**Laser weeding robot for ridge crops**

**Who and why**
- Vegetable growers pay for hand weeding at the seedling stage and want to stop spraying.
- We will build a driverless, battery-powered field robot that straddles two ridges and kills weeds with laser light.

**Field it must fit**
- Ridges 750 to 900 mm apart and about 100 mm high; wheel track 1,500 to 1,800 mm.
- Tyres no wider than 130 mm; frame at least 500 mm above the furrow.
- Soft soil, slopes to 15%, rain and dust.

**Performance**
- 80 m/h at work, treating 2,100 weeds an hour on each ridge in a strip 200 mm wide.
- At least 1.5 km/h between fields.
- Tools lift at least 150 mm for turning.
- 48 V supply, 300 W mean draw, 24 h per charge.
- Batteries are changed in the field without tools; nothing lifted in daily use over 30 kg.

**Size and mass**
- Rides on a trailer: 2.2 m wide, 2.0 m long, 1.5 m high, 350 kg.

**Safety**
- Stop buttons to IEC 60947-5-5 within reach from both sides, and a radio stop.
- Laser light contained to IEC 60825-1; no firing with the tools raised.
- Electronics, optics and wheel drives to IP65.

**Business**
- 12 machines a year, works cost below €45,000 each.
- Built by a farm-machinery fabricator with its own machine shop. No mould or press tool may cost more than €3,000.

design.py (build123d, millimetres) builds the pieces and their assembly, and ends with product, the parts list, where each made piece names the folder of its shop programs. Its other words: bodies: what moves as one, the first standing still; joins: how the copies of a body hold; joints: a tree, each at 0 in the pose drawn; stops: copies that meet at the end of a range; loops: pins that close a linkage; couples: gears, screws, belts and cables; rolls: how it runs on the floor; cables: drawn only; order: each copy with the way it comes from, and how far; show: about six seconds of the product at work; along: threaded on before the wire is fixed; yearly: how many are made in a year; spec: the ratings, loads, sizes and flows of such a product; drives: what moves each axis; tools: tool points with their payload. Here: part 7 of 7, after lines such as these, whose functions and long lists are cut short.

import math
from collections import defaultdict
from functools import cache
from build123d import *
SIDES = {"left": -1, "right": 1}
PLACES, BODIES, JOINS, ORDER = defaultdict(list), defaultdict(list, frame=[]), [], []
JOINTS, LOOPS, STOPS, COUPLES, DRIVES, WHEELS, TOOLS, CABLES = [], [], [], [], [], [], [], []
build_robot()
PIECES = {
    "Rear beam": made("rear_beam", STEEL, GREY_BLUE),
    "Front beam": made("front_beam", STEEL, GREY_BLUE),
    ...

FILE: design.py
MIRRORS = [f"{side} {which} mirror" for side in SIDES for which in ("first", "second")]

product = {
    "name": "Laser weeding robot",
    "yearly": 12,
    "pieces": PIECES,
    "bodies": BODIES,
    "joins": JOINS,  # screws without a lock nut are set with medium threadlocker; rivet nuts are drawn before setting and listed as crimp
    "joints": JOINTS,
    "loops": LOOPS,
    "stops": STOPS,
    "couples": COUPLES,
    "drives": DRIVES,
    "tools": TOOLS,
    "rolls": {"along": [0, 1, 0], "wheels": WHEELS},
    #   48 V, 52 A peak: both packs, by their orange cables (4 mm2, a 32 A fuse each), through the main switch to the fuse block.
    #   48 V drives, 20 A and 33 A peak, fused at 25 A: from the contactor by the 8 mm cables (2.5 mm2) to the servo drive in each fork, and to the lift driver.
    #   48 V lasers, 13 A peak, fused at 16 A: from the laser contactor to the terminal block, and by one pair of each 9 mm cable (4 x 1.5 mm2) to the laser driver.
    #   48 V modules, 4 A, fused at 6 A: from the fuse block to the terminal block, and by the other pair to the module's converter; a stop leaves it on.
    #   24 V, 10 A, of which 2.5 A are drawn: from the converter (fused at 8 A) to safety relay, coils, switches and control board, and from that board (3 A) to deck and lamp.
    #   24 V in each module, 5 A, of which 3.3 A are drawn at most: from its converter to computer, scanner driver and scanner board (2 A).
    #   24 V in each fork, 1 A: from the servo drive's regulated brake output; the brake closes when the contactor drops.
    #   CAN, 250 kbit/s: from one servo drive through the control board to the other, by 5 mm cables, terminated in both drives; stubs to lift driver, navigation computer and service socket.
    #   Ethernet: from the navigation computer by a 5 mm cable and the data plug to each module's computer.
    # Loads and inputs
    #   Wheel motor (9 A, 14 A peak), brake (0.4 A) and encoder: the fork's servo drive, by three cables through the tail cap.
    #   Jack motor (24 V, 5 A peak) and its encoder, by a 6 mm cable, and its bottom and top switches, by a 4 mm cable each: one channel of the lift driver.
    #   Galvanometers and their angle sensors: the scanner driver, by the grey cables; it takes its set points from the scanner board.
    #   Laser: its driver, by the red cable; the scanner board gates it.
    #   Fan and the chain of light bars: switched outputs of the scanner board.
    #   Stereo camera: the module's computer. Row camera, router and satellite receiver: the navigation computer; satellite antennas: the receiver; rod antennas: the router.
    # Safety relay
    #   Stop buttons (a 5 mm cable each) and radio stop, two channels each, drop both contactors and the lift driver's enable.
    #   They close again only on the reset button, and only if both mirror contacts have reported them open.
    #   The key stands at weed, off or drive. The laser contactor needs weed, both laser switches (bar at most 15 above its working height) and the tilt switch.
    "cables": CABLES,
    "order": ORDER,
    "show": [{"move": {"left jack": 86, "left swivel": 25, "right swivel": 25, "roll": 150}, "seconds": 1.2},
             {"move": {"left jack": 0, "left swivel": 0, "right swivel": 0, "roll": 400}, "seconds": 1.6},
             *[{"move": {"roll": 550 + 150 * k, **dict(zip(MIRRORS, aims))}, "seconds": 0.8, "steady": True}
               for k, aims in enumerate([(8, -6, -7, 9), (-9, 4, 3, -8), (2, 9, 9, 2), (-5, -9, -8, -4)])]],
    # Mean draw at 80 m/h with the lasers on a tenth of the time (2100 weeds an hour each): deck and cabinet 56 W, modules 100 with strobed lights, converters' loss 19,
    # lasers and wheel drives the other 115 of 290 W.
    "spec": {"grams": 300000, "volts": 48, "watts": 300, "run_hours": 24, "ip": 65},  # ip holds for cabinet, modules and hub drives, while forks and hood drain
}
